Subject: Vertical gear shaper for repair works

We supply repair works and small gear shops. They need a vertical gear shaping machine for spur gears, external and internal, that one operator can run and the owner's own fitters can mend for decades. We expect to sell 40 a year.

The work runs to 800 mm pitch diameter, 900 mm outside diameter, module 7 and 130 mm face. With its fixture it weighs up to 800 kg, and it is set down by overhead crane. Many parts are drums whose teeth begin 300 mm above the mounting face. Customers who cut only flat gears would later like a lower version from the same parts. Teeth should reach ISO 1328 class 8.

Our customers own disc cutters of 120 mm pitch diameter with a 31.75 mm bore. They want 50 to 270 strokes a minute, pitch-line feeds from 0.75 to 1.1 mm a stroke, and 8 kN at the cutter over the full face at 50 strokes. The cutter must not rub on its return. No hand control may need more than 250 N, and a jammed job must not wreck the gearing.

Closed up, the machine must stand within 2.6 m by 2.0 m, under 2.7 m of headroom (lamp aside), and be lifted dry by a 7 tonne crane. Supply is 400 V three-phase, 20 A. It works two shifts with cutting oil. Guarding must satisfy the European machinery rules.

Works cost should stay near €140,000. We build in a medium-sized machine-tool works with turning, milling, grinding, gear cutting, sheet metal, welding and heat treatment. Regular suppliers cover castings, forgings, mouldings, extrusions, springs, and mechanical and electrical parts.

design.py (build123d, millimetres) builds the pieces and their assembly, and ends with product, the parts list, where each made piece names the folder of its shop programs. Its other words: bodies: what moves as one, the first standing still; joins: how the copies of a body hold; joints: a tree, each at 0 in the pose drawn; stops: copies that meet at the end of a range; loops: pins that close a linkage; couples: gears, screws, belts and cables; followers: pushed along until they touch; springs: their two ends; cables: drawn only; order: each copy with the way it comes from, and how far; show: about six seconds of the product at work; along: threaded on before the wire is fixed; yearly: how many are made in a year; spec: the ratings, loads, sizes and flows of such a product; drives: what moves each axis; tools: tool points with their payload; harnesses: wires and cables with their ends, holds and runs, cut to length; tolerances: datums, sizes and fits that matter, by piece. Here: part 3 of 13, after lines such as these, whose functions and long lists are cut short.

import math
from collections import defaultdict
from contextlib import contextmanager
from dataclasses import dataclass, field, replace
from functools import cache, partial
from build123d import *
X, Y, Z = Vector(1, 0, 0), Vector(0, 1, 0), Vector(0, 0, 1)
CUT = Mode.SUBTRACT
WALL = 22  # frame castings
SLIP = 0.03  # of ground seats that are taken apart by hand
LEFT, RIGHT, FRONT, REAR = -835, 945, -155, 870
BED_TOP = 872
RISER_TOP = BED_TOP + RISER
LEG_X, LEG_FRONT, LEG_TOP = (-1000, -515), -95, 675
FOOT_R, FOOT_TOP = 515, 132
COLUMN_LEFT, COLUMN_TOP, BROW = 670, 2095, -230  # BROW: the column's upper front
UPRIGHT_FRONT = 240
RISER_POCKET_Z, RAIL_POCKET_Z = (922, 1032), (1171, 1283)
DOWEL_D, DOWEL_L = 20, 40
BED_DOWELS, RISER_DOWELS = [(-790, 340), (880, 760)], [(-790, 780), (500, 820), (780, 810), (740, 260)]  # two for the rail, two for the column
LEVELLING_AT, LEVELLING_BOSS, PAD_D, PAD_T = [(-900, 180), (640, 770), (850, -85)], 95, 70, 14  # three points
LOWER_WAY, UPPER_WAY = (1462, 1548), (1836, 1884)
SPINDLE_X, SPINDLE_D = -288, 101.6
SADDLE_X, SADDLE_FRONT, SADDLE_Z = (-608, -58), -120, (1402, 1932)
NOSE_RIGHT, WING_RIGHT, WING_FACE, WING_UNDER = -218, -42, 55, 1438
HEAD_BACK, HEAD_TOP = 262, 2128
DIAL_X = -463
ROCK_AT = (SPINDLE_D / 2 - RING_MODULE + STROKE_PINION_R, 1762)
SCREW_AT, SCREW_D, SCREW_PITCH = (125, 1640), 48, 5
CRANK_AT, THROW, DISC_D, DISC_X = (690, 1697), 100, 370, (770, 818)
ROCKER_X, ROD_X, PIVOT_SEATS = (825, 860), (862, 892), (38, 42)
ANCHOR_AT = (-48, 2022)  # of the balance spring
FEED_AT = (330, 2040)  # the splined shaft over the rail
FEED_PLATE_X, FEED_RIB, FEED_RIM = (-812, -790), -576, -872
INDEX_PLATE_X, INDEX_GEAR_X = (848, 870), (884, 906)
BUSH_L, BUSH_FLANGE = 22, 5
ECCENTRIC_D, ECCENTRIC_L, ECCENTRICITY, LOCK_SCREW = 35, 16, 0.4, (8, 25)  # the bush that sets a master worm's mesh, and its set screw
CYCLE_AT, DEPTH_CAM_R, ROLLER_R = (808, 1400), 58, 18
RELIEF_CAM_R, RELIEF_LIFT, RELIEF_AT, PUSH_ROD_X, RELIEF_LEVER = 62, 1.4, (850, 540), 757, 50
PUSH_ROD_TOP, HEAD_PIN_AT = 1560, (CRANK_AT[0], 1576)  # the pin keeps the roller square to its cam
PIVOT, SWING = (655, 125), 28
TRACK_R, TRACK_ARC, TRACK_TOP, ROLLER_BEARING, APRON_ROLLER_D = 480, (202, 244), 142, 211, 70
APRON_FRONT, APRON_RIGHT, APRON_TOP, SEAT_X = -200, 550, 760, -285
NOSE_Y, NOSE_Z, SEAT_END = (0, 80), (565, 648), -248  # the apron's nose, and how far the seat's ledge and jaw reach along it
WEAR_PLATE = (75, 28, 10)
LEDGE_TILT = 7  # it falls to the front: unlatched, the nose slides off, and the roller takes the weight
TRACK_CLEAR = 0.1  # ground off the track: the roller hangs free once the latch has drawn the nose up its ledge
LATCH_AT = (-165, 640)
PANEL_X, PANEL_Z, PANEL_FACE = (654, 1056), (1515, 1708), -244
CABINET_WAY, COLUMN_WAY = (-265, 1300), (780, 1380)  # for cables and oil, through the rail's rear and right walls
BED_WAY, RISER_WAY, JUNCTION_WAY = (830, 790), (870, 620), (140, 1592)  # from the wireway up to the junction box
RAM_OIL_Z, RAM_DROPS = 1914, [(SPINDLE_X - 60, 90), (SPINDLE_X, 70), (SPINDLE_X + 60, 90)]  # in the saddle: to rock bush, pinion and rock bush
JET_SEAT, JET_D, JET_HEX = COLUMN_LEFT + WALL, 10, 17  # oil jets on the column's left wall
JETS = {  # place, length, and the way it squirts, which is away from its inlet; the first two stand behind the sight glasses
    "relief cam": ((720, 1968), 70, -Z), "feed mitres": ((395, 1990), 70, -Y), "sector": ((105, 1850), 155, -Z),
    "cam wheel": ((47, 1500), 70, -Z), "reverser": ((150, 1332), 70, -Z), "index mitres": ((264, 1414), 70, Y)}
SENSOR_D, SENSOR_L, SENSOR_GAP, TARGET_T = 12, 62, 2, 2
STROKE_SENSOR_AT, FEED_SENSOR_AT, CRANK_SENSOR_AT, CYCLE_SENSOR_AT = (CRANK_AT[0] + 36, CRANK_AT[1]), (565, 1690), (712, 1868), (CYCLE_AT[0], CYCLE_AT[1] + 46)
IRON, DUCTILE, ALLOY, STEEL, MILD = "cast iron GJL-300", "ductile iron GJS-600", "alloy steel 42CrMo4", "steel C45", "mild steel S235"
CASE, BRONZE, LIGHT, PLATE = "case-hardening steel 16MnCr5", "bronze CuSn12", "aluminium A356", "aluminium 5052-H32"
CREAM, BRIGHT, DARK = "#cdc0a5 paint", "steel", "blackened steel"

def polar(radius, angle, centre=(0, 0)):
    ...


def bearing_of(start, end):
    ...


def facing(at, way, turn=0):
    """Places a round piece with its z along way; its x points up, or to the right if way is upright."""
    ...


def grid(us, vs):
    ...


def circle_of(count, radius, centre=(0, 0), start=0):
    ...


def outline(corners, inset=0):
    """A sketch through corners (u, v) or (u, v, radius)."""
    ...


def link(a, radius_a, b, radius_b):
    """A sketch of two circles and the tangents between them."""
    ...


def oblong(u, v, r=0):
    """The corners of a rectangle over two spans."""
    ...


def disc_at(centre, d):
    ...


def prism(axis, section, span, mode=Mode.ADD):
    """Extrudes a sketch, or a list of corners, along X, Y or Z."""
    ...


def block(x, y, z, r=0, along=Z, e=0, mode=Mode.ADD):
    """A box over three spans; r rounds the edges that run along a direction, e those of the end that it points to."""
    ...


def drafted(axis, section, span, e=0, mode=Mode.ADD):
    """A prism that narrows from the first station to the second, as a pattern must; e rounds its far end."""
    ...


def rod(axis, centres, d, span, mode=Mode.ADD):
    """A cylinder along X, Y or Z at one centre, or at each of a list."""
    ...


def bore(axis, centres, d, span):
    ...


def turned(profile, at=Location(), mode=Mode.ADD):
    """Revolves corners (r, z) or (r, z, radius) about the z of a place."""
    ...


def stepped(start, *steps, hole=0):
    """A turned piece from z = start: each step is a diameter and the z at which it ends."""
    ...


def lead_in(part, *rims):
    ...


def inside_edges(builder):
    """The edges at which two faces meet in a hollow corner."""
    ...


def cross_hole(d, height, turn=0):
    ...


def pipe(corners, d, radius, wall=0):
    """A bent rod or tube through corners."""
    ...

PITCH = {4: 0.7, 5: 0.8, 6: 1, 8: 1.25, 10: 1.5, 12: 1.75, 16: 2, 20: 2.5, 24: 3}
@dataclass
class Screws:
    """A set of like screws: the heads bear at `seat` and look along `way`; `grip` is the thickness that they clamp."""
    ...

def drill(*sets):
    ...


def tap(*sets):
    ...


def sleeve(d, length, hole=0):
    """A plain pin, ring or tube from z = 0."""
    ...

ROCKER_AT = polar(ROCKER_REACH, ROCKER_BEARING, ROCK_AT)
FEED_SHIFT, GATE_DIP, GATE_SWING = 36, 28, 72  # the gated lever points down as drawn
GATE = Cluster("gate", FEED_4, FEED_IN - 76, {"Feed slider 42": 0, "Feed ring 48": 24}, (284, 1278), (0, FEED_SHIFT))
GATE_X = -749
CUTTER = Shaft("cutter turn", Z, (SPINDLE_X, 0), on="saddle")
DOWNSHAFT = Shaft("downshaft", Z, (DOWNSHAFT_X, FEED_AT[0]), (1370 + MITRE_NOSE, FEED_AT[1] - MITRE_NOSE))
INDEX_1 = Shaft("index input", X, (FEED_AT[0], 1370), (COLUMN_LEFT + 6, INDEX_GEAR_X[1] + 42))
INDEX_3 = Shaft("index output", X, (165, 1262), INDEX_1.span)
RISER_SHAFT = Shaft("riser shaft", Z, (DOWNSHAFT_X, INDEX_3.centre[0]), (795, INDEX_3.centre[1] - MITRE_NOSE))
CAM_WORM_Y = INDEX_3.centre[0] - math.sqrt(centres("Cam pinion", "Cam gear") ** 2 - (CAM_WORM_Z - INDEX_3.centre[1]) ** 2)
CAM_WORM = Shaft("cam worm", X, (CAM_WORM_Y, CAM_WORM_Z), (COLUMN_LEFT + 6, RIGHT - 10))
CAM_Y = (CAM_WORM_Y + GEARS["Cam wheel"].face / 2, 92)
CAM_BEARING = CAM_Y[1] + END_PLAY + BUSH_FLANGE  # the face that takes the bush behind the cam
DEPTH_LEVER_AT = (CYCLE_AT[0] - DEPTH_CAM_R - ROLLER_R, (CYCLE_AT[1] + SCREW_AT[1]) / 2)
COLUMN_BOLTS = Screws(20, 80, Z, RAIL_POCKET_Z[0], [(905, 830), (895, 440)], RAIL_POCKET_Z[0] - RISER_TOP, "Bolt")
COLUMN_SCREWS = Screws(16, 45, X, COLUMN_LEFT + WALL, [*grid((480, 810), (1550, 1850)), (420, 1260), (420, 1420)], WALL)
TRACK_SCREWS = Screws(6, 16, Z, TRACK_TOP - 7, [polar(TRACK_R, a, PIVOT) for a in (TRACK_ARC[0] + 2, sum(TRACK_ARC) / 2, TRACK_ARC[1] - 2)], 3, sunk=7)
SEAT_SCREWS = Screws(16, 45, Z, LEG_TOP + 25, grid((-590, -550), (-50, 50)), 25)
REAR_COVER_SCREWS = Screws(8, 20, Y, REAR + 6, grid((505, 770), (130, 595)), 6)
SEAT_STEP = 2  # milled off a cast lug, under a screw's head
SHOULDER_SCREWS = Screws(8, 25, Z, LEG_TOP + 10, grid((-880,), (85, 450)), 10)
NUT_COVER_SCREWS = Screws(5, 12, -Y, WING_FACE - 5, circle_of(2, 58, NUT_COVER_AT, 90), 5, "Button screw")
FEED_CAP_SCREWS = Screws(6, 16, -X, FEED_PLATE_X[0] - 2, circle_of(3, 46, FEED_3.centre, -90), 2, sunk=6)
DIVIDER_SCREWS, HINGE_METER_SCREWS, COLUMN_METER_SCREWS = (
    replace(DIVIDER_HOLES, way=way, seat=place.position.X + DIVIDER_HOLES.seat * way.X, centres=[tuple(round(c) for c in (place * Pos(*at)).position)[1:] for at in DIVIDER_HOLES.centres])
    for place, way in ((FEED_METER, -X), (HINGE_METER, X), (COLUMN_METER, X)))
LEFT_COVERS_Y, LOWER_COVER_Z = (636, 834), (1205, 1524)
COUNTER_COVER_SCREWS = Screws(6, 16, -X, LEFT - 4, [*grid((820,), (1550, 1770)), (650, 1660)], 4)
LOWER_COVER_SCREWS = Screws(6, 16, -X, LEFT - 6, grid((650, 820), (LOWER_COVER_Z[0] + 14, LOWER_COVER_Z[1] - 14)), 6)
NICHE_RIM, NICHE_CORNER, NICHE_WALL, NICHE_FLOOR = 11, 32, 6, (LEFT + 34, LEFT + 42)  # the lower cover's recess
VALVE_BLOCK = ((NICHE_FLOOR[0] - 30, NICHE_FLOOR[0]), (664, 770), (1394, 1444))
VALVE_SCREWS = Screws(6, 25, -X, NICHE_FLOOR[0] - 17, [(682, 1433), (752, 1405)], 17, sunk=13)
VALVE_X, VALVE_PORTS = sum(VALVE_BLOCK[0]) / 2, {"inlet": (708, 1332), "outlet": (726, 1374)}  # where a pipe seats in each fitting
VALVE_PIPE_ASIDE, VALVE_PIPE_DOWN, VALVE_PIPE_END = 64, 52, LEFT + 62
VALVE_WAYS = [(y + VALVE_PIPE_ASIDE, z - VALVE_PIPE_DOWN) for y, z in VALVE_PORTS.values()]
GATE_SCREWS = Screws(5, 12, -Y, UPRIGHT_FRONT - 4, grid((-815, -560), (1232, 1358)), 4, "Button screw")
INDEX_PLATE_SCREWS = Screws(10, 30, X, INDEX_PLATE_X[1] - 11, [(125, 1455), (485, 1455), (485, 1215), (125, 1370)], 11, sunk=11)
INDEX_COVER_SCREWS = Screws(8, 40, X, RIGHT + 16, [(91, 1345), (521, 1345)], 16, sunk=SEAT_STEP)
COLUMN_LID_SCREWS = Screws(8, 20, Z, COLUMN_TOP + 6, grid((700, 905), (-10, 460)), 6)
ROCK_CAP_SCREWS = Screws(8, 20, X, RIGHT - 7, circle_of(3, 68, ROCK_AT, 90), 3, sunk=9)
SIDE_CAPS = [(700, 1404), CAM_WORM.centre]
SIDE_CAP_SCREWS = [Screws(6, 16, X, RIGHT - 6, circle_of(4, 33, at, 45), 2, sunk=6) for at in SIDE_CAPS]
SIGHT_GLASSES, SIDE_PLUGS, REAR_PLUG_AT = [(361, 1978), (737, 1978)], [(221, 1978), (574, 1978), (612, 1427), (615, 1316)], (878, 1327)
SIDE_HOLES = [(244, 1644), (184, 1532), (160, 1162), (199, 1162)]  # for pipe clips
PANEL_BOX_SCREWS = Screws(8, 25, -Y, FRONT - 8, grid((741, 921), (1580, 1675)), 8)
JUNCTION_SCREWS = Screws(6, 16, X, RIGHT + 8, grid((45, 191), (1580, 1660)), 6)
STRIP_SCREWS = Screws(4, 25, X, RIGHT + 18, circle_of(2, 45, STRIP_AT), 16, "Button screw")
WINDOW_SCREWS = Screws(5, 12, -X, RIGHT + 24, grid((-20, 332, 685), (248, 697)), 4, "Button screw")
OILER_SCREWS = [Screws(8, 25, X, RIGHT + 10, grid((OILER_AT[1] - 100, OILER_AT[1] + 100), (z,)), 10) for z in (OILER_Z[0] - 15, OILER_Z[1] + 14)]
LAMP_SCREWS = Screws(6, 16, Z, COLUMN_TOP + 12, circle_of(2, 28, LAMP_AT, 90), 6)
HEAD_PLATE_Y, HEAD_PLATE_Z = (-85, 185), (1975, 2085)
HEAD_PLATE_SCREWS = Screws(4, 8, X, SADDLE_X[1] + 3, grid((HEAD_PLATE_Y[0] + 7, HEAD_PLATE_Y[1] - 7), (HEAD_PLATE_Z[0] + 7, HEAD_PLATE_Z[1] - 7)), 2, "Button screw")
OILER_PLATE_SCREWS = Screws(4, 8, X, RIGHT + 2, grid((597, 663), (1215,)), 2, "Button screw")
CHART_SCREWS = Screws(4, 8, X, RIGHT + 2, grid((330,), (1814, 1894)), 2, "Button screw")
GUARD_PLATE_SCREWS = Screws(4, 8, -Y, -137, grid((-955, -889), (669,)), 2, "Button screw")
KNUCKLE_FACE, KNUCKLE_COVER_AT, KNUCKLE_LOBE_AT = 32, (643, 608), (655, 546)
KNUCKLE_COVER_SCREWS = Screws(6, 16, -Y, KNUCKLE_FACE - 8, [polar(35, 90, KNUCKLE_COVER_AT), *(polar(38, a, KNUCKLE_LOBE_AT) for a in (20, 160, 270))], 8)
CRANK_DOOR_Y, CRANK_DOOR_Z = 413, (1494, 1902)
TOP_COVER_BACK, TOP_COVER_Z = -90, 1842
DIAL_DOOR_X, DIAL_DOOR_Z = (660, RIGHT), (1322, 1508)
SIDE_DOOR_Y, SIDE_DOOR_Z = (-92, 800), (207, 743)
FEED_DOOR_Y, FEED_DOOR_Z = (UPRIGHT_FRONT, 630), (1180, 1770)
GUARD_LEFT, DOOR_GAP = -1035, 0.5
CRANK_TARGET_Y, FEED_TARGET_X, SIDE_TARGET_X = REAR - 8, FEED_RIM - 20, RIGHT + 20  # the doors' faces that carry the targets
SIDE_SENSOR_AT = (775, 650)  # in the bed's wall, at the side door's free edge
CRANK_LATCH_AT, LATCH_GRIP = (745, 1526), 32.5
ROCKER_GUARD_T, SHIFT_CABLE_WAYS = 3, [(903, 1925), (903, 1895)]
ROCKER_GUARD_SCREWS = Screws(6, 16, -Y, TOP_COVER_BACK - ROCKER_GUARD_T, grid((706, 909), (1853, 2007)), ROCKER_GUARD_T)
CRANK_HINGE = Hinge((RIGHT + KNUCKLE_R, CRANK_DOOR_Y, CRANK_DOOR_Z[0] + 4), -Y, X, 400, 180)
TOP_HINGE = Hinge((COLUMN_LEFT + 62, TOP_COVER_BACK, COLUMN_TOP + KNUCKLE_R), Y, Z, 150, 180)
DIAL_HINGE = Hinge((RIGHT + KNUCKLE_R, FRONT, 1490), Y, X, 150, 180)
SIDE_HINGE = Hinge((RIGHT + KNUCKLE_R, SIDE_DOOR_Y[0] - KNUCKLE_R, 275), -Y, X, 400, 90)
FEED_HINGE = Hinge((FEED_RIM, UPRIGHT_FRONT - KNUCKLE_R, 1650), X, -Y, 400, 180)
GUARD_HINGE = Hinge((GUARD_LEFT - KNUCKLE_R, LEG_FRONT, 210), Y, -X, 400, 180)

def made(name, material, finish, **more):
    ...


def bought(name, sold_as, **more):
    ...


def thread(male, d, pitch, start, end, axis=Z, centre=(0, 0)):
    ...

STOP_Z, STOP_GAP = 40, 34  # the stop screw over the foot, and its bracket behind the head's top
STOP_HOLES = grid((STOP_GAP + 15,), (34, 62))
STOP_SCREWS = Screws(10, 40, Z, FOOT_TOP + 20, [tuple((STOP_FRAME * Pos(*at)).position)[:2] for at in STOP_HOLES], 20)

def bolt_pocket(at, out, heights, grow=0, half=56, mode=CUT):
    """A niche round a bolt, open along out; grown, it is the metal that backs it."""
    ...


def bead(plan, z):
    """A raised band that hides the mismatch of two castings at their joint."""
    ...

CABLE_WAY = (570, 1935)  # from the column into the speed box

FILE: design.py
SPEED_LEVER_AT, RANGE_LEVER_AT, CAM_KNOB_AT = (872, 1740), (-185, 1800), (843, 1266)
SPEED_LEVER_TURN, LEVER_STOP = 10, 18
LEVER_STOPS = polar(LEVER_STOP, SPEED_LEVER_TURN - 90, SPEED_LEVER_AT), polar(LEVER_STOP, -90, RANGE_LEVER_AT)
SHELVES = (INDEX_1.centre[1] + 74 + BUSH_FLANGE, FEED_AT[1] - 74 - BUSH_FLANGE - BUSH_L)  # undersides of the downshaft's bearings

@made("Column", IRON, CREAM, threads=[thread(False, SENSOR_D, 1, *span, Y, at) for span, at in (((REAR - 40, REAR - 22), CRANK_SENSOR_AT), ((FRONT, FRONT + WALL), CYCLE_SENSOR_AT))])
def make_column():
    across, inside = (COLUMN_LEFT, RIGHT), (COLUMN_LEFT + WALL, RIGHT - WALL)
    back = [(RIGHT, REAR, 35), (COLUMN_LEFT, REAR)]
    with BuildPart() as column:
        prism(Z, [(COLUMN_LEFT, TOP_COVER_BACK), (RIGHT, TOP_COVER_BACK), *back], (TOP_COVER_Z, COLUMN_TOP))
        fillet([e for e in column.edges().group_by(Axis.Z)[-1] if e.center().Y > TOP_COVER_BACK + 1], 14)
        prism(Z, [(COLUMN_LEFT, BROW, 12), (RIGHT, BROW, 12), *back], (PANEL_Z[1], TOP_COVER_Z))
        prism(Z, [(COLUMN_LEFT, FRONT, 20), (RIGHT, FRONT, 12), *back], (RISER_TOP, PANEL_Z[1]))
        prism(Z, [(COLUMN_LEFT, FRONT), (700, FRONT), (COLUMN_LEFT, -24)], (RISER_TOP, DIAL_DOOR_Z[0]), CUT)
        bead([(COLUMN_LEFT, FRONT), (RIGHT, FRONT, 12), *back], RISER_TOP)
        with BuildPart(mode=CUT):
            prism(Z, [(720, FRONT + WALL), (inside[1], FRONT + WALL), (inside[1], REAR - WALL, 15), (inside[0], REAR - WALL), (inside[0], -30)], (RISER_TOP + WALL, 1820))
            block(inside, (TOP_COVER_BACK + WALL, REAR - WALL), (1800, COLUMN_TOP - WALL), 15)
            bolt_pocket(COLUMN_BOLTS.centres[0], Y, RAIL_POCKET_Z, 16)
            bore(Z, COLUMN_BOLTS.centres[1], 70, (RISER_TOP, RAIL_POCKET_Z[0]))
            bore(Z, RISER_SHAFT.centre, 60, (RISER_TOP, INDEX_3.centre[1] - 74 - BUSH_FLANGE))
            block((INDEX_PLATE_X[0] - WALL, INDEX_PLATE_X[0]), (96, 520), (RISER_TOP, 1490), mode=CUT)
            block((INDEX_PLATE_X[0] - WALL, RIGHT), (96, 520), (1477, 1494), mode=CUT)
            for (x, y), z in ((DOWNSHAFT.centre, SHELVES[0]), (DOWNSHAFT.centre, SHELVES[1]), ((PUSH_ROD_X, CRANK_AT[0]), SHELVES[0])):
                block((600, x + 28), (y - 28, y + 28), (z, z + BUSH_L), 20, mode=CUT)
            block((CYCLE_AT[0] - 28, 990), (CAM_WORM_Y - 59.2, CAM_WORM_Y - 37.2), (CYCLE_AT[1] - 28, CYCLE_AT[1] + 28), 20, Y, mode=CUT)
            block((CYCLE_AT[0] - 28, INDEX_PLATE_X[0]), (CAM_BEARING, CAM_BEARING + BUSH_L), (CYCLE_AT[1] - 36, CYCLE_AT[1] + 36), 20, Y, mode=CUT)
            block((600, DEPTH_LEVER_AT[0] + 28), (110, 150), (DEPTH_LEVER_AT[1] - 30, DEPTH_LEVER_AT[1] + 30), 18, Y, mode=CUT)
            for span in ((COLUMN_LEFT, 720), (895, RIGHT)):
                bore(X, ROCK_AT, 110, span)
            bore(X, SIDE_CAPS, 100, (RIGHT - 8 - BUSH_L, RIGHT))
        bolt_pocket(COLUMN_BOLTS.centres[0], Y, RAIL_POCKET_Z)
        prism(Z, [(725, -120), (inside[1], -120), (inside[1], 94), (738, 94), (738, 145), (inside[0], 145), (inside[0], -29)], (RISER_TOP, RISER_TOP + WALL), CUT)
        block((inside[0] + 1, 912), (5, 445), (2060, COLUMN_TOP), 20, mode=CUT)
        block((700, 915), (TOP_COVER_BACK, TOP_COVER_BACK + WALL + 5), (1865, 1995), 20, Y, mode=CUT)
        block((700, inside[1]), (BROW + WALL, -110), (1716, TOP_COVER_Z), mode=CUT)
        block((700, RIGHT), (450, REAR), (CRANK_DOOR_Z[0] + 10, CRANK_DOOR_Z[1] - 10), mode=CUT)
        prism(Z, [(RIGHT, CRANK_DOOR_Y), (RIGHT, REAR), (COLUMN_LEFT, REAR), (COLUMN_LEFT, REAR - 8.5), (RIGHT - 8.5, REAR - 8.5, 27), (RIGHT - 8.5, CRANK_DOOR_Y)],
              CRANK_DOOR_Z, CUT)  # rebate for the crank door
        rod(X, CRANK_AT, 120, (COLUMN_LEFT, 740))
        block((900, RIGHT), (102, 510), (1195, 1475), 12, X, mode=CUT)
        prism(X, [(108, 1205), (390, 1205), (390, 1428), (200, 1428), (200, 1340), (108, 1340)], (INDEX_PLATE_X[0] - WALL, INDEX_PLATE_X[0]), CUT)
        block((RIGHT, RIGHT + 2), (35, 201), (1560, 1672))
        bore(X, FEED_AT, 35, (COLUMN_LEFT, inside[0]))
        bore(X, [INDEX_1.centre, INDEX_3.centre], 35, (COLUMN_LEFT + 5, inside[0]))
        bore(X, CAM_WORM.centre, 35, (COLUMN_LEFT + 5, RIGHT))
        bore(X, CABLE_WAY, 70, (COLUMN_LEFT, inside[0]))
        bore(X, COLUMN_WAY, 50, (COLUMN_LEFT, inside[0]))
        block((COLUMN_LEFT, CRANK_SENSOR_AT[0] + 16), (REAR - 40, REAR - 22), (CRANK_SENSOR_AT[1] - 16, CRANK_SENSOR_AT[1] + 16), 6, Y)
        block((COLUMN_LEFT + WALL, CRANK_LATCH_AT[0] - 33), (REAR - LATCH_GRIP, REAR - 12), (CRANK_DOOR_Z[0], CRANK_LATCH_AT[1] + 20), 5, Y)  # the latch's lug
        bore(Y, CRANK_SENSOR_AT, SENSOR_D, (REAR - 40, REAR - 22))
        bore(Y, CYCLE_SENSOR_AT, SENSOR_D, (FRONT, FRONT + WALL))
        bore(Z, RISER_DOWELS[2:], DOWEL_D, (RISER_TOP, RISER_TOP + WALL))
        bore(Y, LEVER_STOPS[0], 6, (BROW, BROW + 7))
        bore(X, LEVER_STOPS[1], 6, (RIGHT - 7, RIGHT))
        bore(X, CRANK_AT, 76, (COLUMN_LEFT, 740))
        bore(X, ROCK_AT, 76, across)
        bore(X, ROCK_AT, 170.4, (RIGHT - 10, RIGHT))
        bore(X, SIDE_CAPS, 84.4, (RIGHT - 8, RIGHT))
        bore(X, SIDE_CAPS[0], 45, (900, RIGHT))
        for d, start in zip(PIVOT_SEATS, (COLUMN_LEFT + 5, COLUMN_LEFT + WALL)):
            bore(X, ROCKER_AT, d, (start, RIGHT))
        bore(X, ANCHOR_AT, 20, (COLUMN_LEFT + 5, RIGHT))
        bore(X, SCREW_AT, 30, (COLUMN_LEFT, inside[0]))
        bore(X, SCREW_AT, 52, (inside[1], inside[1] + 5))
        bore(X, SIGHT_GLASSES, 60, (inside[1], RIGHT))
        bore(X, SIDE_PLUGS, 20, (inside[1], RIGHT))
        bore(Y, REAR_PLUG_AT, 20, (REAR - WALL, REAR))
        bore(X, SIDE_HOLES, 14, (RIGHT - 15, RIGHT))
        bore(X, RANGE_LEVER_AT, 25, (inside[1], RIGHT))
        bore(Y, SPEED_LEVER_AT, 25, (BROW, BROW + WALL))
        bore(Y, CYCLE_AT, 35, (FRONT, CAM_BEARING + BUSH_L))
        slab(CYCLE_AT, 50, 50, (CAM_Y[1], CAM_BEARING), 10, CUT)
        bore(Y, DEPTH_LEVER_AT, 20, (110, 150))
        bore(Y, CAM_KNOB_AT, 30, (FRONT, FRONT + WALL))
        bore(X, JUNCTION_WAY, 24, (inside[1], RIGHT + 2))
        bore(Z, RISER_WAY, 60, (RISER_TOP, RISER_TOP + WALL))
        bore(Y, (723, 1162), 14, (FRONT, FRONT + 15))
        bore(Y, (688, 1735), 14, (BROW, BROW + 15))
        bore(Z, DOWNSHAFT.centre, 35, (SHELVES[0], SHELVES[1] + BUSH_L))
        bore(Z, RISER_SHAFT.centre, 35, (RISER_TOP, 1190))
        bore(Z, (PUSH_ROD_X, CRANK_AT[0]), 25, (1400, 1510))
        bore(Z, (PUSH_ROD_X, CRANK_AT[0]), 60, (RISER_TOP, 1160))
        bore(X, [at for at, _, _ in JETS.values()], JET_D, (COLUMN_LEFT, JET_SEAT))
        bore(X, HEAD_PIN_AT, 10, (COLUMN_LEFT, JET_SEAT))
        drill(COLUMN_BOLTS, COLUMN_SCREWS)
        tap(COLUMN_METER_SCREWS, INDEX_PLATE_SCREWS, INDEX_COVER_SCREWS, COLUMN_LID_SCREWS, ROCK_CAP_SCREWS, *SIDE_CAP_SCREWS, PANEL_BOX_SCREWS, JUNCTION_SCREWS, OILER_SCREWS[1],
            CHART_SCREWS, OILER_PLATE_SCREWS, STRIP_SCREWS, ROCKER_GUARD_SCREWS, *(hinge.screws(False) for hinge in (CRANK_HINGE, TOP_HINGE, DIAL_HINGE)))
    return column.part


@made("Levelling pad", STEEL, DARK)
def make_levelling_pad():
    with BuildPart() as pad:
        stepped(0, (PAD_D, PAD_T))
        lead_in(pad, (PAD_D, 0), (PAD_D, PAD_T))
        bore(Z, (0, 0), 24.5, (PAD_T - 3, PAD_T))
    return pad.part


@made("Track", "wear steel 450 HB", DARK)
def make_track(stock=0):
    with BuildPart() as track:
        with BuildSketch(Plane.XY.offset(FOOT_TOP)):
            with BuildLine():
                for r in (TRACK_R - 18, TRACK_R + 18):
                    CenterArc(PIVOT, r, TRACK_ARC[0], TRACK_ARC[1] - TRACK_ARC[0])
                for angle in TRACK_ARC:
                    Line(polar(TRACK_R - 18, angle, PIVOT), polar(TRACK_R + 18, angle, PIVOT))
            make_face()
        extrude(amount=TRACK_TOP - TRACK_CLEAR + stock - FOOT_TOP)
        drill(TRACK_SCREWS)
    return track.part


@made("Stop bracket", STEEL, CREAM, threads=[thread(False, 16, PITCH[16], STOP_GAP, STOP_GAP + 30, X, (0, STOP_Z))])
def make_stop_bracket():
    with BuildPart() as bracket:
        prism(X, [(-16, 0), (78, 0), (78, 20, 4), (16, 20, 8), (16, STOP_Z + 16, 12), (-16, STOP_Z + 16, 12)], (STOP_GAP, STOP_GAP + 30))
        tap(STOP_BOLT)
        drill(replace(STOP_SCREWS, seat=STOP_SCREWS.grip, centres=STOP_HOLES))
    return bracket.part


STOP_BOLT = Screws(16, 45, -X, 16, [(0, STOP_Z)], STOP_GAP - 16)


LATCH_PIN_AT, LATCH_PIN_D, PAST_CENTRE = (LATCH_AT[0] + 80, LATCH_AT[1] + 25), 20, 1.5
HOOK_REACH = 52  # of the latch hook's face, from the pin to its tip
LATCH_PIN_L, LATCH_SHANK_D, LATCH_THROW, LATCH_GRIP_X = 33, 25, 1.5, (-375, -330)
LATCH_SHANK_AT = (LATCH_PIN_AT[0], LATCH_PIN_AT[1] - LATCH_THROW)
WEAR_PLATE_X, WEAR_PLATE_HOLES = SEAT_END - 16, (-22.5, 22.5)
LEDGE_FACE = Pos(WEAR_PLATE_X, sum(NOSE_Y) / 2, NOSE_Z[0]) * Rot(LEDGE_TILT, 0, 0) * Rot(0, 0, 90)
WEAR_PLATE_SCREWS = Screws(6, 16, Z, -7, grid(WEAR_PLATE_HOLES, (0,)), 3, sunk=7)
JAW_SCREWS = Screws(6, 16, -Y, NOSE_Y[1] + 7, [(WEAR_PLATE_X, sum(NOSE_Z) / 2 + u) for u in WEAR_PLATE_HOLES], 3, sunk=7)


def on_ledge(y, under=0):
    """A point (y, z) of the ledge's sliding face, or of a plane so far under it."""
    tilt = math.radians(LEDGE_TILT)
    return y, NOSE_Z[0] + (y - sum(NOSE_Y) / 2) * math.tan(tilt) - under / math.cos(tilt)


@made("Apron seat", IRON, CREAM)
def make_apron_seat():
    """Its face takes the apron's nose for the cut. Ledge and jaw lie along the relief, and so guide the nose all the time."""
    ledge, jaw, top = NOSE_Z[0] - WEAR_PLATE[2], NOSE_Y[1] + WEAR_PLATE[2], LEG_TOP + 25
    under, back = ledge - 35, jaw + 30
    with BuildPart() as seat:
        prism(Y, [(-612, LEG_TOP), (LEG_X[1], LEG_TOP), (LEG_X[1], 470), (-440, 470), (-380, under), (SEAT_X, under), (SEAT_X, top), (-612, top)], (-75, 85))
        block((-380, SEAT_X), (85, back), (under, top))
        prism(X, [(-10, under), (back, under), (back, top), (jaw, top), (*on_ledge(jaw, WEAR_PLATE[2]), 8), on_ledge(-10, WEAR_PLATE[2])], (SEAT_X, SEAT_END))
        block((LATCH_GRIP_X[0], SEAT_X), (-115, -70), (633, top))
        block((-490, -312), (-50, 60), (470, LEG_TOP), 20, mode=CUT)
        bore(X, LATCH_SHANK_AT, LATCH_SHANK_D, (LATCH_GRIP_X[0] + 5, SEAT_X))
        bore(X, LATCH_SHANK_AT, LATCH_SHANK_D + 2, (LATCH_GRIP_X[1], SEAT_X))
        bore(Z, (sum(LATCH_GRIP_X) / 2, LATCH_SHANK_AT[0]), LOCK_SCREW[0], (LATCH_SHANK_AT[1], top))
        drill(SEAT_SCREWS)
        tap(JAW_SCREWS)
        with Locations(LEDGE_FACE):
            tap(WEAR_PLATE_SCREWS)
    return seat.part


@bought("Wear plate", "oilless wear plate 28 x 75 x 10, bronze with graphite plugs", material="bronze CuAl10", finish="bronze", grams=150)
def make_wear_plate():
    """z = 0 is the sliding face."""
    length, width, thickness = WEAR_PLATE
    with BuildPart() as plate:
        block(*around((0, 0), length, width), (-thickness, 0))
        chamfer(plate.edges().group_by(Axis.Z)[-1], 1)
        drill(WEAR_PLATE_SCREWS)
    return plate.part


@made("Latch pin", ALLOY, DARK)
def make_latch_pin():
    """Its end is eccentric: it is turned with a tommy bar until the hook draws the nose to the jaw with 4 kN, and then locked."""
    with BuildPart() as pin:
        stepped(LATCH_GRIP_X[0] + 8 - SEAT_X, (LATCH_SHANK_D - SLIP, 0))
        lead_in(pin, (LATCH_SHANK_D - SLIP, LATCH_GRIP_X[0] + 8 - SEAT_X))
        rod(Z, (LATCH_THROW, 0), LATCH_PIN_D, (0, LATCH_PIN_L))
        cross_hole(5, 27)
    return pin.part


# Doors and covers
@made("Latch guard", LIGHT, CREAM)
def make_latch_guard():
    raised = [(-808, 226, 28), (-392, 226, 28), (-392, 460, 8), (-290, 460, 28), (-290, 708, 28), (-808, 708, 28)]
    with BuildPart() as guard:
        prism(Y, raised, (-280, -127))
        fillet(guard.edges().group_by(Axis.Y)[0], 20)
        block((GUARD_LEFT, LEG_X[1]), (-135, LEG_FRONT - DOOR_GAP), (85, 735), 14, -Y, 8)
        block((GUARD_LEFT + 10, LEG_X[1] - 8), (-127, LEG_FRONT), (93, 727), 8, Y, mode=CUT)
        with BuildPart(mode=CUT) as hollow:
            prism(Y, outline(raised, 8), (-272, LEG_FRONT))
            fillet(hollow.edges().group_by(Axis.Y)[0], 12)
        rod(Y, MAGNET_AT["latch guard"], MAGNET_BOSS, (-127, LEG_FRONT - DOOR_GAP))
        bore(Y, MAGNET_AT["latch guard"], MAGNET_SEAT, (LEG_FRONT - DOOR_GAP - MAGNET_T, LEG_FRONT))
        tap(GUARD_HINGE.screws(True), GUARD_PLATE_SCREWS)
    return guard.part


def small_plate(x, y, z, screws):
    with BuildPart() as plate:
        block(x, y, z, 4, screws.axis)
        drill(screws)
    return plate.part


@made("Notice plate", PLATE, "#3c4046 paint")
def make_notice_plate():
    """On the latch guard, the apron's hinge, the ledge beside it, the saddle's nose and over the oiler."""
    return small_plate(*around((0, 0), 42, 82), (0, 2), Screws(4, 8, Z, 2, grid((0,), (-33, 33)), 2))


@made("Speed chart", PLATE, "aluminium")
def make_speed_chart():
    return small_plate((RIGHT, RIGHT + 2), (262, 343), (1802, 1905), CHART_SCREWS)


@made("Head plate", PLATE, "aluminium")
def make_head_plate():
    return small_plate(HEAD_PLATE_SCREWS.span(2, 0), HEAD_PLATE_Y, HEAD_PLATE_Z, HEAD_PLATE_SCREWS)


@made("Knuckle cover", MILD, CREAM)
def make_knuckle_cover():
    """Closes the hole through which the hinge shaft's bushes are oiled."""
    with BuildPart() as cover:
        prism(Y, link(KNUCKLE_COVER_AT, 44, KNUCKLE_LOBE_AT, 48), (KNUCKLE_COVER_SCREWS.seat, KNUCKLE_FACE))
        rod(Y, KNUCKLE_COVER_AT, 54, (KNUCKLE_COVER_SCREWS.seat - 10, KNUCKLE_COVER_SCREWS.seat))
        fillet(cover.edges().group_by(Axis.Y)[0], 4)
        drill(KNUCKLE_COVER_SCREWS)
    return cover.part


def shoulder_cover_casting():
    section = [(LEFT, LEG_TOP), (LEFT, BED_TOP), (-984, BED_TOP, 25), (-984, 755, 50), (-925, LEG_TOP)]
    with BuildPart(mode=Mode.PRIVATE) as cover:
        prism(Y, section, (105, 430))
        fillet([e for face in cover.faces().filter_by(Axis.Y) for e in face.edges() if e.center().X < LEFT - 1 and e.center().Z > LEG_TOP + 1], 14)
        block((-900, -860), (66, 469), (LEG_TOP, SHOULDER_SCREWS.seat + SEAT_STEP), 10)
        prism(Y, outline([(LEFT + 20, LEG_TOP - 20), (LEFT + 20, BED_TOP), *section[2:4], (-910, LEG_TOP - 20)], 9), (114, 421), CUT)
        block((-886, LEFT), (104, 115), (LEG_TOP + 10, 732), mode=CUT)
    return cover.part


@made("Shoulder cover", IRON, CREAM)
def make_shoulder_cover():
    with BuildPart() as cover:
        add(shoulder_cover_casting())
        for ear in ((50, 104), (431, 485)):
            block((-900, -860), ear, SHOULDER_SCREWS.span(0, -20), 8, X, mode=CUT)
        drill(SHOULDER_SCREWS)
    return cover.part


@made("Rear cover", MILD, CREAM)
def make_rear_cover():
    with BuildPart() as cover:
        block((485, 790), (REAR, REAR + 6), (110, 615), 10, Y)
        drill(REAR_COVER_SCREWS)
    return cover.part


SIDE_KNOB_AT = (768, 516)
MAGNET_AT = {"side door": (778, 460), "feed door": (608, 1600), "dial door": (706, 1342), "latch guard": (-548, 185)}  # they hold the doors shut on the iron
MAGNET_D, MAGNET_T, MAGNET_SEAT, MAGNET_BOSS = 20, 5, 20.5, 30


@bought("Door magnet", f"MAGNET {MAGNET_D}x{MAGNET_T}")
def make_door_magnet():
    return sleeve(MAGNET_D, MAGNET_T)


@made("Side door", LIGHT, CREAM)
def make_side_door():
    with BuildPart() as door:
        block((RIGHT + DOOR_GAP, RIGHT + 42), SIDE_DOOR_Y, SIDE_DOOR_Z, 35, X, 10)
        block((RIGHT, RIGHT + 28), (SIDE_DOOR_Y[0] + 12, SIDE_DOOR_Y[1] - 12), (SIDE_DOOR_Z[0] + 12, SIDE_DOOR_Z[1] - 12), 23, X, mode=CUT)
        block((RIGHT, RIGHT + 42), (-35, 700), (260, 685), 8, X, mode=CUT)
        rod(X, MAGNET_AT["side door"], MAGNET_BOSS, (RIGHT + DOOR_GAP, RIGHT + 30))
        rod(X, SIDE_SENSOR_AT, MAGNET_BOSS, (SIDE_TARGET_X, RIGHT + 30))
        bore(X, MAGNET_AT["side door"], MAGNET_SEAT, (RIGHT, RIGHT + DOOR_GAP + MAGNET_T))
        bore(X, SIDE_KNOB_AT, 8, (RIGHT, RIGHT + 42))
        tap(SIDE_HINGE.screws(True), WINDOW_SCREWS)
    return door.part


@made("Side window", "acrylic", "clear")
def make_side_window():
    with BuildPart() as pane:
        block((RIGHT + 24, RIGHT + 28), (-50, 715), (236, 709), 8, X)
        drill(WINDOW_SCREWS)
    return pane.part


def bulge(x, face, z, rise, e, mode=Mode.ADD):
    """A segment of a drum about X that stands out from a face across Y; its sides slope, and e rounds their edges."""
    height, half = abs(rise), (z[1] - z[0]) / 2
    radius, slope = (half**2 + height**2) / (2 * height), height / 5
    with BuildPart(mode=Mode.PRIVATE) as segment:
        turned([(0, x[0] - radius / 5 + slope), (radius, x[0] + slope, e), (radius, x[1] - slope, e), (0, x[1] + radius / 5 - slope)],
               facing((0, face + rise - math.copysign(radius, rise), z[0] + half), X))
        block((x[0] - 50, x[1] + 50), sorted((face, face + 2 * rise)), (z[0] - 50, z[1] + 50), mode=Mode.INTERSECT)
    add(segment.part, mode=mode)


@made("Crank door", LIGHT, CREAM)
def make_crank_door():
    start = CRANK_DOOR_Y + 2
    with BuildPart() as door:
        prism(Z, [(RIGHT, start), (RIGHT, REAR, 35), (COLUMN_LEFT + 2, REAR), (COLUMN_LEFT + 2, REAR - 8), (RIGHT - 8, REAR - 8, 27), (RIGHT - 8, start)],
              (CRANK_DOOR_Z[0] + 3, CRANK_DOOR_Z[1] - 3))
        bulge((676, 838), REAR - 1, (1545, 1850), 56, 14)
        bulge((683, 833), REAR - 9, (1551, 1844), 56, 6, CUT)
        bore(Y, CRANK_LATCH_AT, 20.5, (CRANK_TARGET_Y, REAR))
        tap(CRANK_HINGE.screws(True))
    return door.part


DOOR_BACKS = {"top cover": TOP_COVER_BACK - DOOR_GAP, "dial door": FRONT - DOOR_GAP}
HINGE_PADS = {"top cover": oblong((TOP_HINGE.at[0] - 4, TOP_HINGE.at[0] + 154), (COLUMN_TOP - 3, COLUMN_TOP)),
              "dial door": oblong((RIGHT - 3, RIGHT), (DIAL_HINGE.at[2] - 151, DIAL_HINGE.at[2] + 1))}
HINGE_PAD_W = 30


def top_cover_body(inset):
    """The cover's outside, or with an inset the room within it; it is open below."""
    back, heights, g = DOOR_BACKS["top cover"], (TOP_COVER_Z - 60, COLUMN_TOP), inset
    with BuildPart(mode=Mode.PRIVATE) as body:
        drafted(Y, outline(oblong((COLUMN_LEFT, RIGHT), heights, 26), g), (back, BROW + g), 20 - g)
        bulge((746 + g, 876 - g), BROW + 1 + g, (1884 + 0.75 * g, 2068 - 0.75 * g), -36, 14 - g)
        fillet(inside_edges(body), 5)
        if not inset:
            drafted(Y, oblong((756, 850), (1866, 1877), 4), (BROW, BROW - 24))
            fillet(inside_edges(body), 3)
            drafted(Y, oblong((COLUMN_LEFT - 3, RIGHT + 3), (heights[0], TOP_COVER_Z + 14)), (back, BROW + 20))
            drafted(Y, oblong((COLUMN_LEFT + 20, RIGHT - 20), (heights[0], TOP_COVER_Z + 12)), (BROW + 4, BROW - 3))
        drafted(Y, oblong((600, 1000), (TOP_COVER_Z, 2200)), (back, BROW - 50), mode=Mode.INTERSECT)
    return body.part


@made("Top cover", LIGHT, CREAM)
def make_top_cover():
    back = DOOR_BACKS["top cover"]
    with BuildPart() as cover:
        add(top_cover_body(0))
        add(top_cover_body(8), mode=CUT)
        prism(Y, HINGE_PADS["top cover"], (back - HINGE_PAD_W, back))
        tap(TOP_HINGE.screws(True))
    return cover.part


@made("Rocker guard", MILD, CREAM)
def make_rocker_guard():
    """Shuts the window behind the top cover, and comes off only with a key. The shift cables pass in its slots."""
    (left, low), *_, (right, top) = ROCKER_GUARD_SCREWS.centres
    thickness = (ROCKER_GUARD_SCREWS.seat, TOP_COVER_BACK)
    with BuildPart() as guard:
        block((left - 18, right + 18), thickness, (low - 9, top + 9), 6, Y)
        for x, z in SHIFT_CABLE_WAYS:
            prism(Y, link((x, z), 5, (RIGHT, z), 5), thickness, CUT)
        drill(ROCKER_GUARD_SCREWS)
    return guard.part


DIAL_KNOB_AT = (682, 1486)


DIAL_BOSS, DIAL_FACE = facing((CYCLE_AT[0], FRONT, CYCLE_AT[1]), -Y), FRONT - 57


def dial_door_room():
    back = DOOR_BACKS["dial door"]
    with BuildPart(mode=Mode.PRIVATE) as room:
        drafted(Y, oblong((DIAL_DOOR_X[0] + 10, DIAL_DOOR_X[1] - 12), (DIAL_DOOR_Z[0] + 8, DIAL_DOOR_Z[1] - 8), 8), (back, DIAL_FACE + 12), 4)
        turned([(0, DOOR_GAP), (87, DOOR_GAP), (86, 42, 3), (70.3, 42), (70, 54), (64.3, 54), (64, 62), (0, 62)], DIAL_BOSS)
        bore(Y, MAGNET_AT["dial door"], MAGNET_BOSS, (DIAL_FACE, back))
    return room.part


@made("Dial door", LIGHT, CREAM)
def make_dial_door():
    back = DOOR_BACKS["dial door"]
    with BuildPart() as door:
        drafted(Y, oblong(DIAL_DOOR_X, DIAL_DOOR_Z, 16), (back, DIAL_FACE), 10)
        turned([(0, DOOR_GAP), (97, DOOR_GAP), (96, 50, 10), (76, 62, 6), (0, 62)], DIAL_BOSS)
        fillet(inside_edges(door), 4)
        add(dial_door_room(), mode=CUT)
        drafted(Y, disc_at((726, 1449), 28), (DIAL_FACE - 5, DIAL_FACE + 3), 2.5, CUT)
        prism(Y, HINGE_PADS["dial door"], (back - HINGE_PAD_W, back))
        bore(Y, DIAL_KNOB_AT, 8, (DIAL_FACE, DIAL_FACE + 16))
        bore(Y, MAGNET_AT["dial door"], MAGNET_SEAT, (back - MAGNET_T, back))
        tap(DIAL_HINGE.screws(True))
    return door.part


@made("Dial window", "acrylic", "clear")
def make_dial_window():
    return sleeve(139.6, 3)


@made("Feed door", LIGHT, CREAM)
def make_feed_door():
    with BuildPart() as door:
        block((FEED_RIM - 40, FEED_RIM - DOOR_GAP), FEED_DOOR_Y, FEED_DOOR_Z, 35, -X, 10)
        block((FEED_RIM - 33, FEED_RIM), (FEED_DOOR_Y[0] + 10, FEED_DOOR_Y[1] - 10), (FEED_DOOR_Z[0] + 10, FEED_DOOR_Z[1] - 10), 25, X, mode=CUT)
        for start, end in (FEED_DOOR_Y, FEED_DOOR_Y[::-1]):  # crossed ribs
            inward = math.copysign(26, end - start)
            prism(X, link((start + inward, FEED_DOOR_Z[0] + 36), 5, (end - inward, FEED_DOOR_Z[1] - 36), 5), (FEED_RIM - 35, FEED_RIM - 24))
        rod(X, [FEED_KNOB_AT, FEED_SENSOR_AT], 26, (FEED_RIM - 35, FEED_RIM - 20))
        rod(X, MAGNET_AT["feed door"], MAGNET_BOSS, (FEED_RIM - 35, FEED_RIM - DOOR_GAP))
        bore(X, MAGNET_AT["feed door"], MAGNET_SEAT, (FEED_RIM - DOOR_GAP - MAGNET_T, FEED_RIM))
        bore(X, FEED_KNOB_AT, 8, (FEED_RIM - 40, FEED_RIM - 20))
        tap(FEED_HINGE.screws(True))
    return door.part


FEED_KNOB_AT, COUNTER_AT = (595, 1455), (735, 1670)
COUNTER_SCREWS = Screws(4, 8, X, LEFT, circle_of(2, 39, COUNTER_AT, 90), 4, "Button screw")


@made("Counter cover", MILD, "grey paint")
def make_counter_cover():
    with BuildPart() as cover:
        front, rear = LEFT_COVERS_Y
        prism(X, [(front, 1530, 14), (rear, 1530, 14), (rear, 1810, 20), (742, 1810, 14), (722, 1786, 14), (front, 1786, 14)], (LEFT - 4, LEFT))
        block((LEFT - 4, LEFT), (COUNTER_AT[0] - 69, COUNTER_AT[0] + 69), (COUNTER_AT[1] - 34, COUNTER_AT[1] + 34), mode=CUT)  # panel cut-out 138 x 68
        drill(COUNTER_COVER_SCREWS, COUNTER_SCREWS)
    return cover.part


def niche_outline(out=0):
    """The lower cover's recess, grown by so much; its corners are cut off for the screws."""
    (y0, y1), (z0, z1) = ((low + NICHE_RIM - out, high - NICHE_RIM + out) for low, high in (LEFT_COVERS_Y, LOWER_COVER_Z))
    c = NICHE_CORNER + out * (2 - math.sqrt(2))
    return [(*at, 8 + out) for at in ((y0 + c, z0), (y1 - c, z0), (y1, z0 + c), (y1, z1 - c), (y1 - c, z1), (y0 + c, z1), (y0, z1 - c), (y0, z0 + c))]


def niche():
    with BuildPart(mode=Mode.PRIVATE) as room:
        drafted(X, niche_outline(), (LOWER_COVER_SCREWS.seat, NICHE_FLOOR[0]), 5)
    return room.part


def lower_cover_casting():
    with BuildPart(mode=Mode.PRIVATE) as cover:
        drafted(X, oblong(LEFT_COVERS_Y, LOWER_COVER_Z, 14), (LOWER_COVER_SCREWS.seat, LEFT))
        drafted(X, niche_outline(NICHE_WALL), (LOWER_COVER_SCREWS.seat, NICHE_FLOOR[1]), 10)
        fillet(inside_edges(cover), 2)
        add(niche(), mode=CUT)
    return cover.part


@made("Lower cover", LIGHT, "#c9c9c6 paint")
def make_lower_cover():
    """A recessed panel in the hand hole for the oil lines; it carries the valve block."""
    with BuildPart() as cover:
        add(lower_cover_casting())
        bore(X, VALVE_WAYS, 7, NICHE_FLOOR)
        drill(LOWER_COVER_SCREWS)
        tap(VALVE_SCREWS)
    return cover.part


@bought("Valve block", "oil line block with check valve, filter screen and two bleed plugs, cutting ring fittings for 6 mm tube", material="aluminium", finish="#d8d4c8 paint", grams=480)
def make_valve_block():
    low, high = VALVE_BLOCK[2]
    with BuildPart() as valve:
        block(*VALVE_BLOCK, 3, X)
        for y in (703, 731):
            turned([(0, 0), (9, 0), (9, 18, 4), (0, 18)], Pos(VALVE_X, y, high))
        for y, z in VALVE_PORTS.values():
            rod(Z, (VALVE_X, y), 10, (z - 2, low))
            for span in ((low - 7, low), (z - 12, z + 3)):
                prism(Z, circle_of(6, 8, (VALVE_X, y)), span)
            bore(Z, (VALVE_X, y), 6, (z - 12, z))
            bore(Z, (VALVE_X, y), 4, (z, low + 25))
        bore(Y, (VALVE_X, low + 25), 4, [y for y, _ in VALVE_PORTS.values()])
        drill(VALVE_SCREWS)
    return valve.part


VALVE_PIPE = [(0, 0, 0), (0, 0, -VALVE_PIPE_DOWN), (0, VALVE_PIPE_ASIDE, -VALVE_PIPE_DOWN), (VALVE_PIPE_END - VALVE_X, VALVE_PIPE_ASIDE, -VALVE_PIPE_DOWN)], 6, 14, 1


@made("Valve pipe", MILD, "#d8d4c8 paint")
def make_valve_pipe():
    with BuildPart() as line:
        pipe(*VALVE_PIPE)
    return line.part


@made("Index cover", LIGHT, CREAM)
def make_index_cover():
    with BuildPart() as cover:
        block((RIGHT, RIGHT + 18), (77, 535), (1180, 1490), 28, X, 6)
        block((RIGHT, RIGHT + 11), (102, 510), (1195, 1475), 15, X, mode=CUT)
        drill(INDEX_COVER_SCREWS)
    return cover.part

@made("Column lid", PLATE, CREAM)
def make_column_lid():
    with BuildPart() as lid:
        block((684, 929), (-25, 475), (COLUMN_TOP, COLUMN_TOP + 6), 20)
        drill(COLUMN_LID_SCREWS)
        tap(LAMP_SCREWS)
    return lid.part


def round_cap(d, thickness, screws):
    count = len(screws.centres)
    middle = [sum(c) / count for c in zip(*screws.centres)]
    places = circle_of(count, math.dist(middle, screws.centres[0]), start=bearing_of(middle, screws.centres[0]) - 90)
    with BuildPart() as cap:
        stepped(0, (d, thickness))
        chamfer(cap.edges().group_by(Axis.Z)[-1], 1)
        drill(Screws(screws.d, screws.length, Z, screws.grip, places, screws.grip, sunk=screws.sunk))
    return cap.part


@made("Rock shaft cap", MILD, CREAM)
def make_rock_shaft_cap():
    return round_cap(170, 12, ROCK_CAP_SCREWS)


@made("Side cap", MILD, CREAM)
def make_side_cap():
    return round_cap(84, 8, SIDE_CAP_SCREWS[0])


@made("Nut cover", MILD, CREAM)
def make_nut_cover():
    return round_cap(132, 5, NUT_COVER_SCREWS)


@made("Feed cap", MILD, CREAM)
def make_feed_cap():
    with BuildPart() as cap:
        add(round_cap(110, 8, FEED_CAP_SCREWS))
        turned([(0, 8), (37, 8), (35, 12), (0, 12)])
    return cap.part


GATE_SWITCHES = [(-604, 1258), (-604, 1334)]  # coolant and lamp


@made("Gate plate", MILD, "black paint")
def make_gate_plate():
    face, reach = (UPRIGHT_FRONT - 4, UPRIGHT_FRONT), GATE.rod[0] - UPRIGHT_FRONT + 4
    low, neutral, high = (GATE.rod[1] + reach * math.tan(a) + side * 6.3 / math.cos(a) for side in (-1, 0, 1) for a in [math.radians(GATE_SWING * (side + 1) / 2 - GATE_DIP)])
    with BuildPart() as plate:
        block((-826, -548), face, (1220, 1370), 6, Y)
        for move in GATE.detents:
            block((GATE_X + move - 6.1, GATE_X + move + 6.1), face, (low, high), 3, Y, mode=CUT)
        block((GATE_X, GATE_X + FEED_SHIFT), face, (neutral - 8, neutral + 8), mode=CUT)
        bore(Y, GATE_SWITCHES, 20, face)
        drill(GATE_SCREWS)
    return plate.part


# Saddle and cutter head
SPINDLE_AT, COCK_AT = (SPINDLE_X, 0), (-535, 1424)
SPINDLE_BUSH_D, SPINDLE_BUSH_L, ROCK_BUSH_D = 114, 100, 80
UPPER_BUSH_Z = (1862, 1968, 2056)  # its foot and its land, which the ring teeth never reach
SLEEVE_TOP, GUIDE_RING_T, TROUGH_R, TROUGH_DEPTH = 2334, 14, (47, 62), 8
GUIDE_RING_SCREWS = Screws(6, 25, Z, SLEEVE_TOP + GUIDE_RING_T, [polar(68, CUTTER.turn + a, SPINDLE_AT) for a in (45, 135, 225, 315)], GUIDE_RING_T)
GUIDE_RING_HOLES = replace(GUIDE_RING_SCREWS, centres=circle_of(4, 68, start=45))
METER_SCREWS = Screws(6, 25, Y, HEAD_BACK + 14, grid((SPINDLE_X - 45, SPINDLE_X + 45), (RAM_OIL_Z,)), 14, sunk=11)
NUT_LUG = (DIAL_X + 74, DIAL_X + 144)
HEAD_DOWELS, WIPER_L, FELT = [(-450, 150), (-258, 160)], 8, (12, 6)
FELT_X = (SADDLE_X[0] + 14, WING_RIGHT - 14)


def felt_outline(x):
    return link((x, LOWER_WAY[0] + FELT[0] / 2), FELT[0] / 2, (x, LOWER_WAY[1] - FELT[0] / 2), FELT[0] / 2)
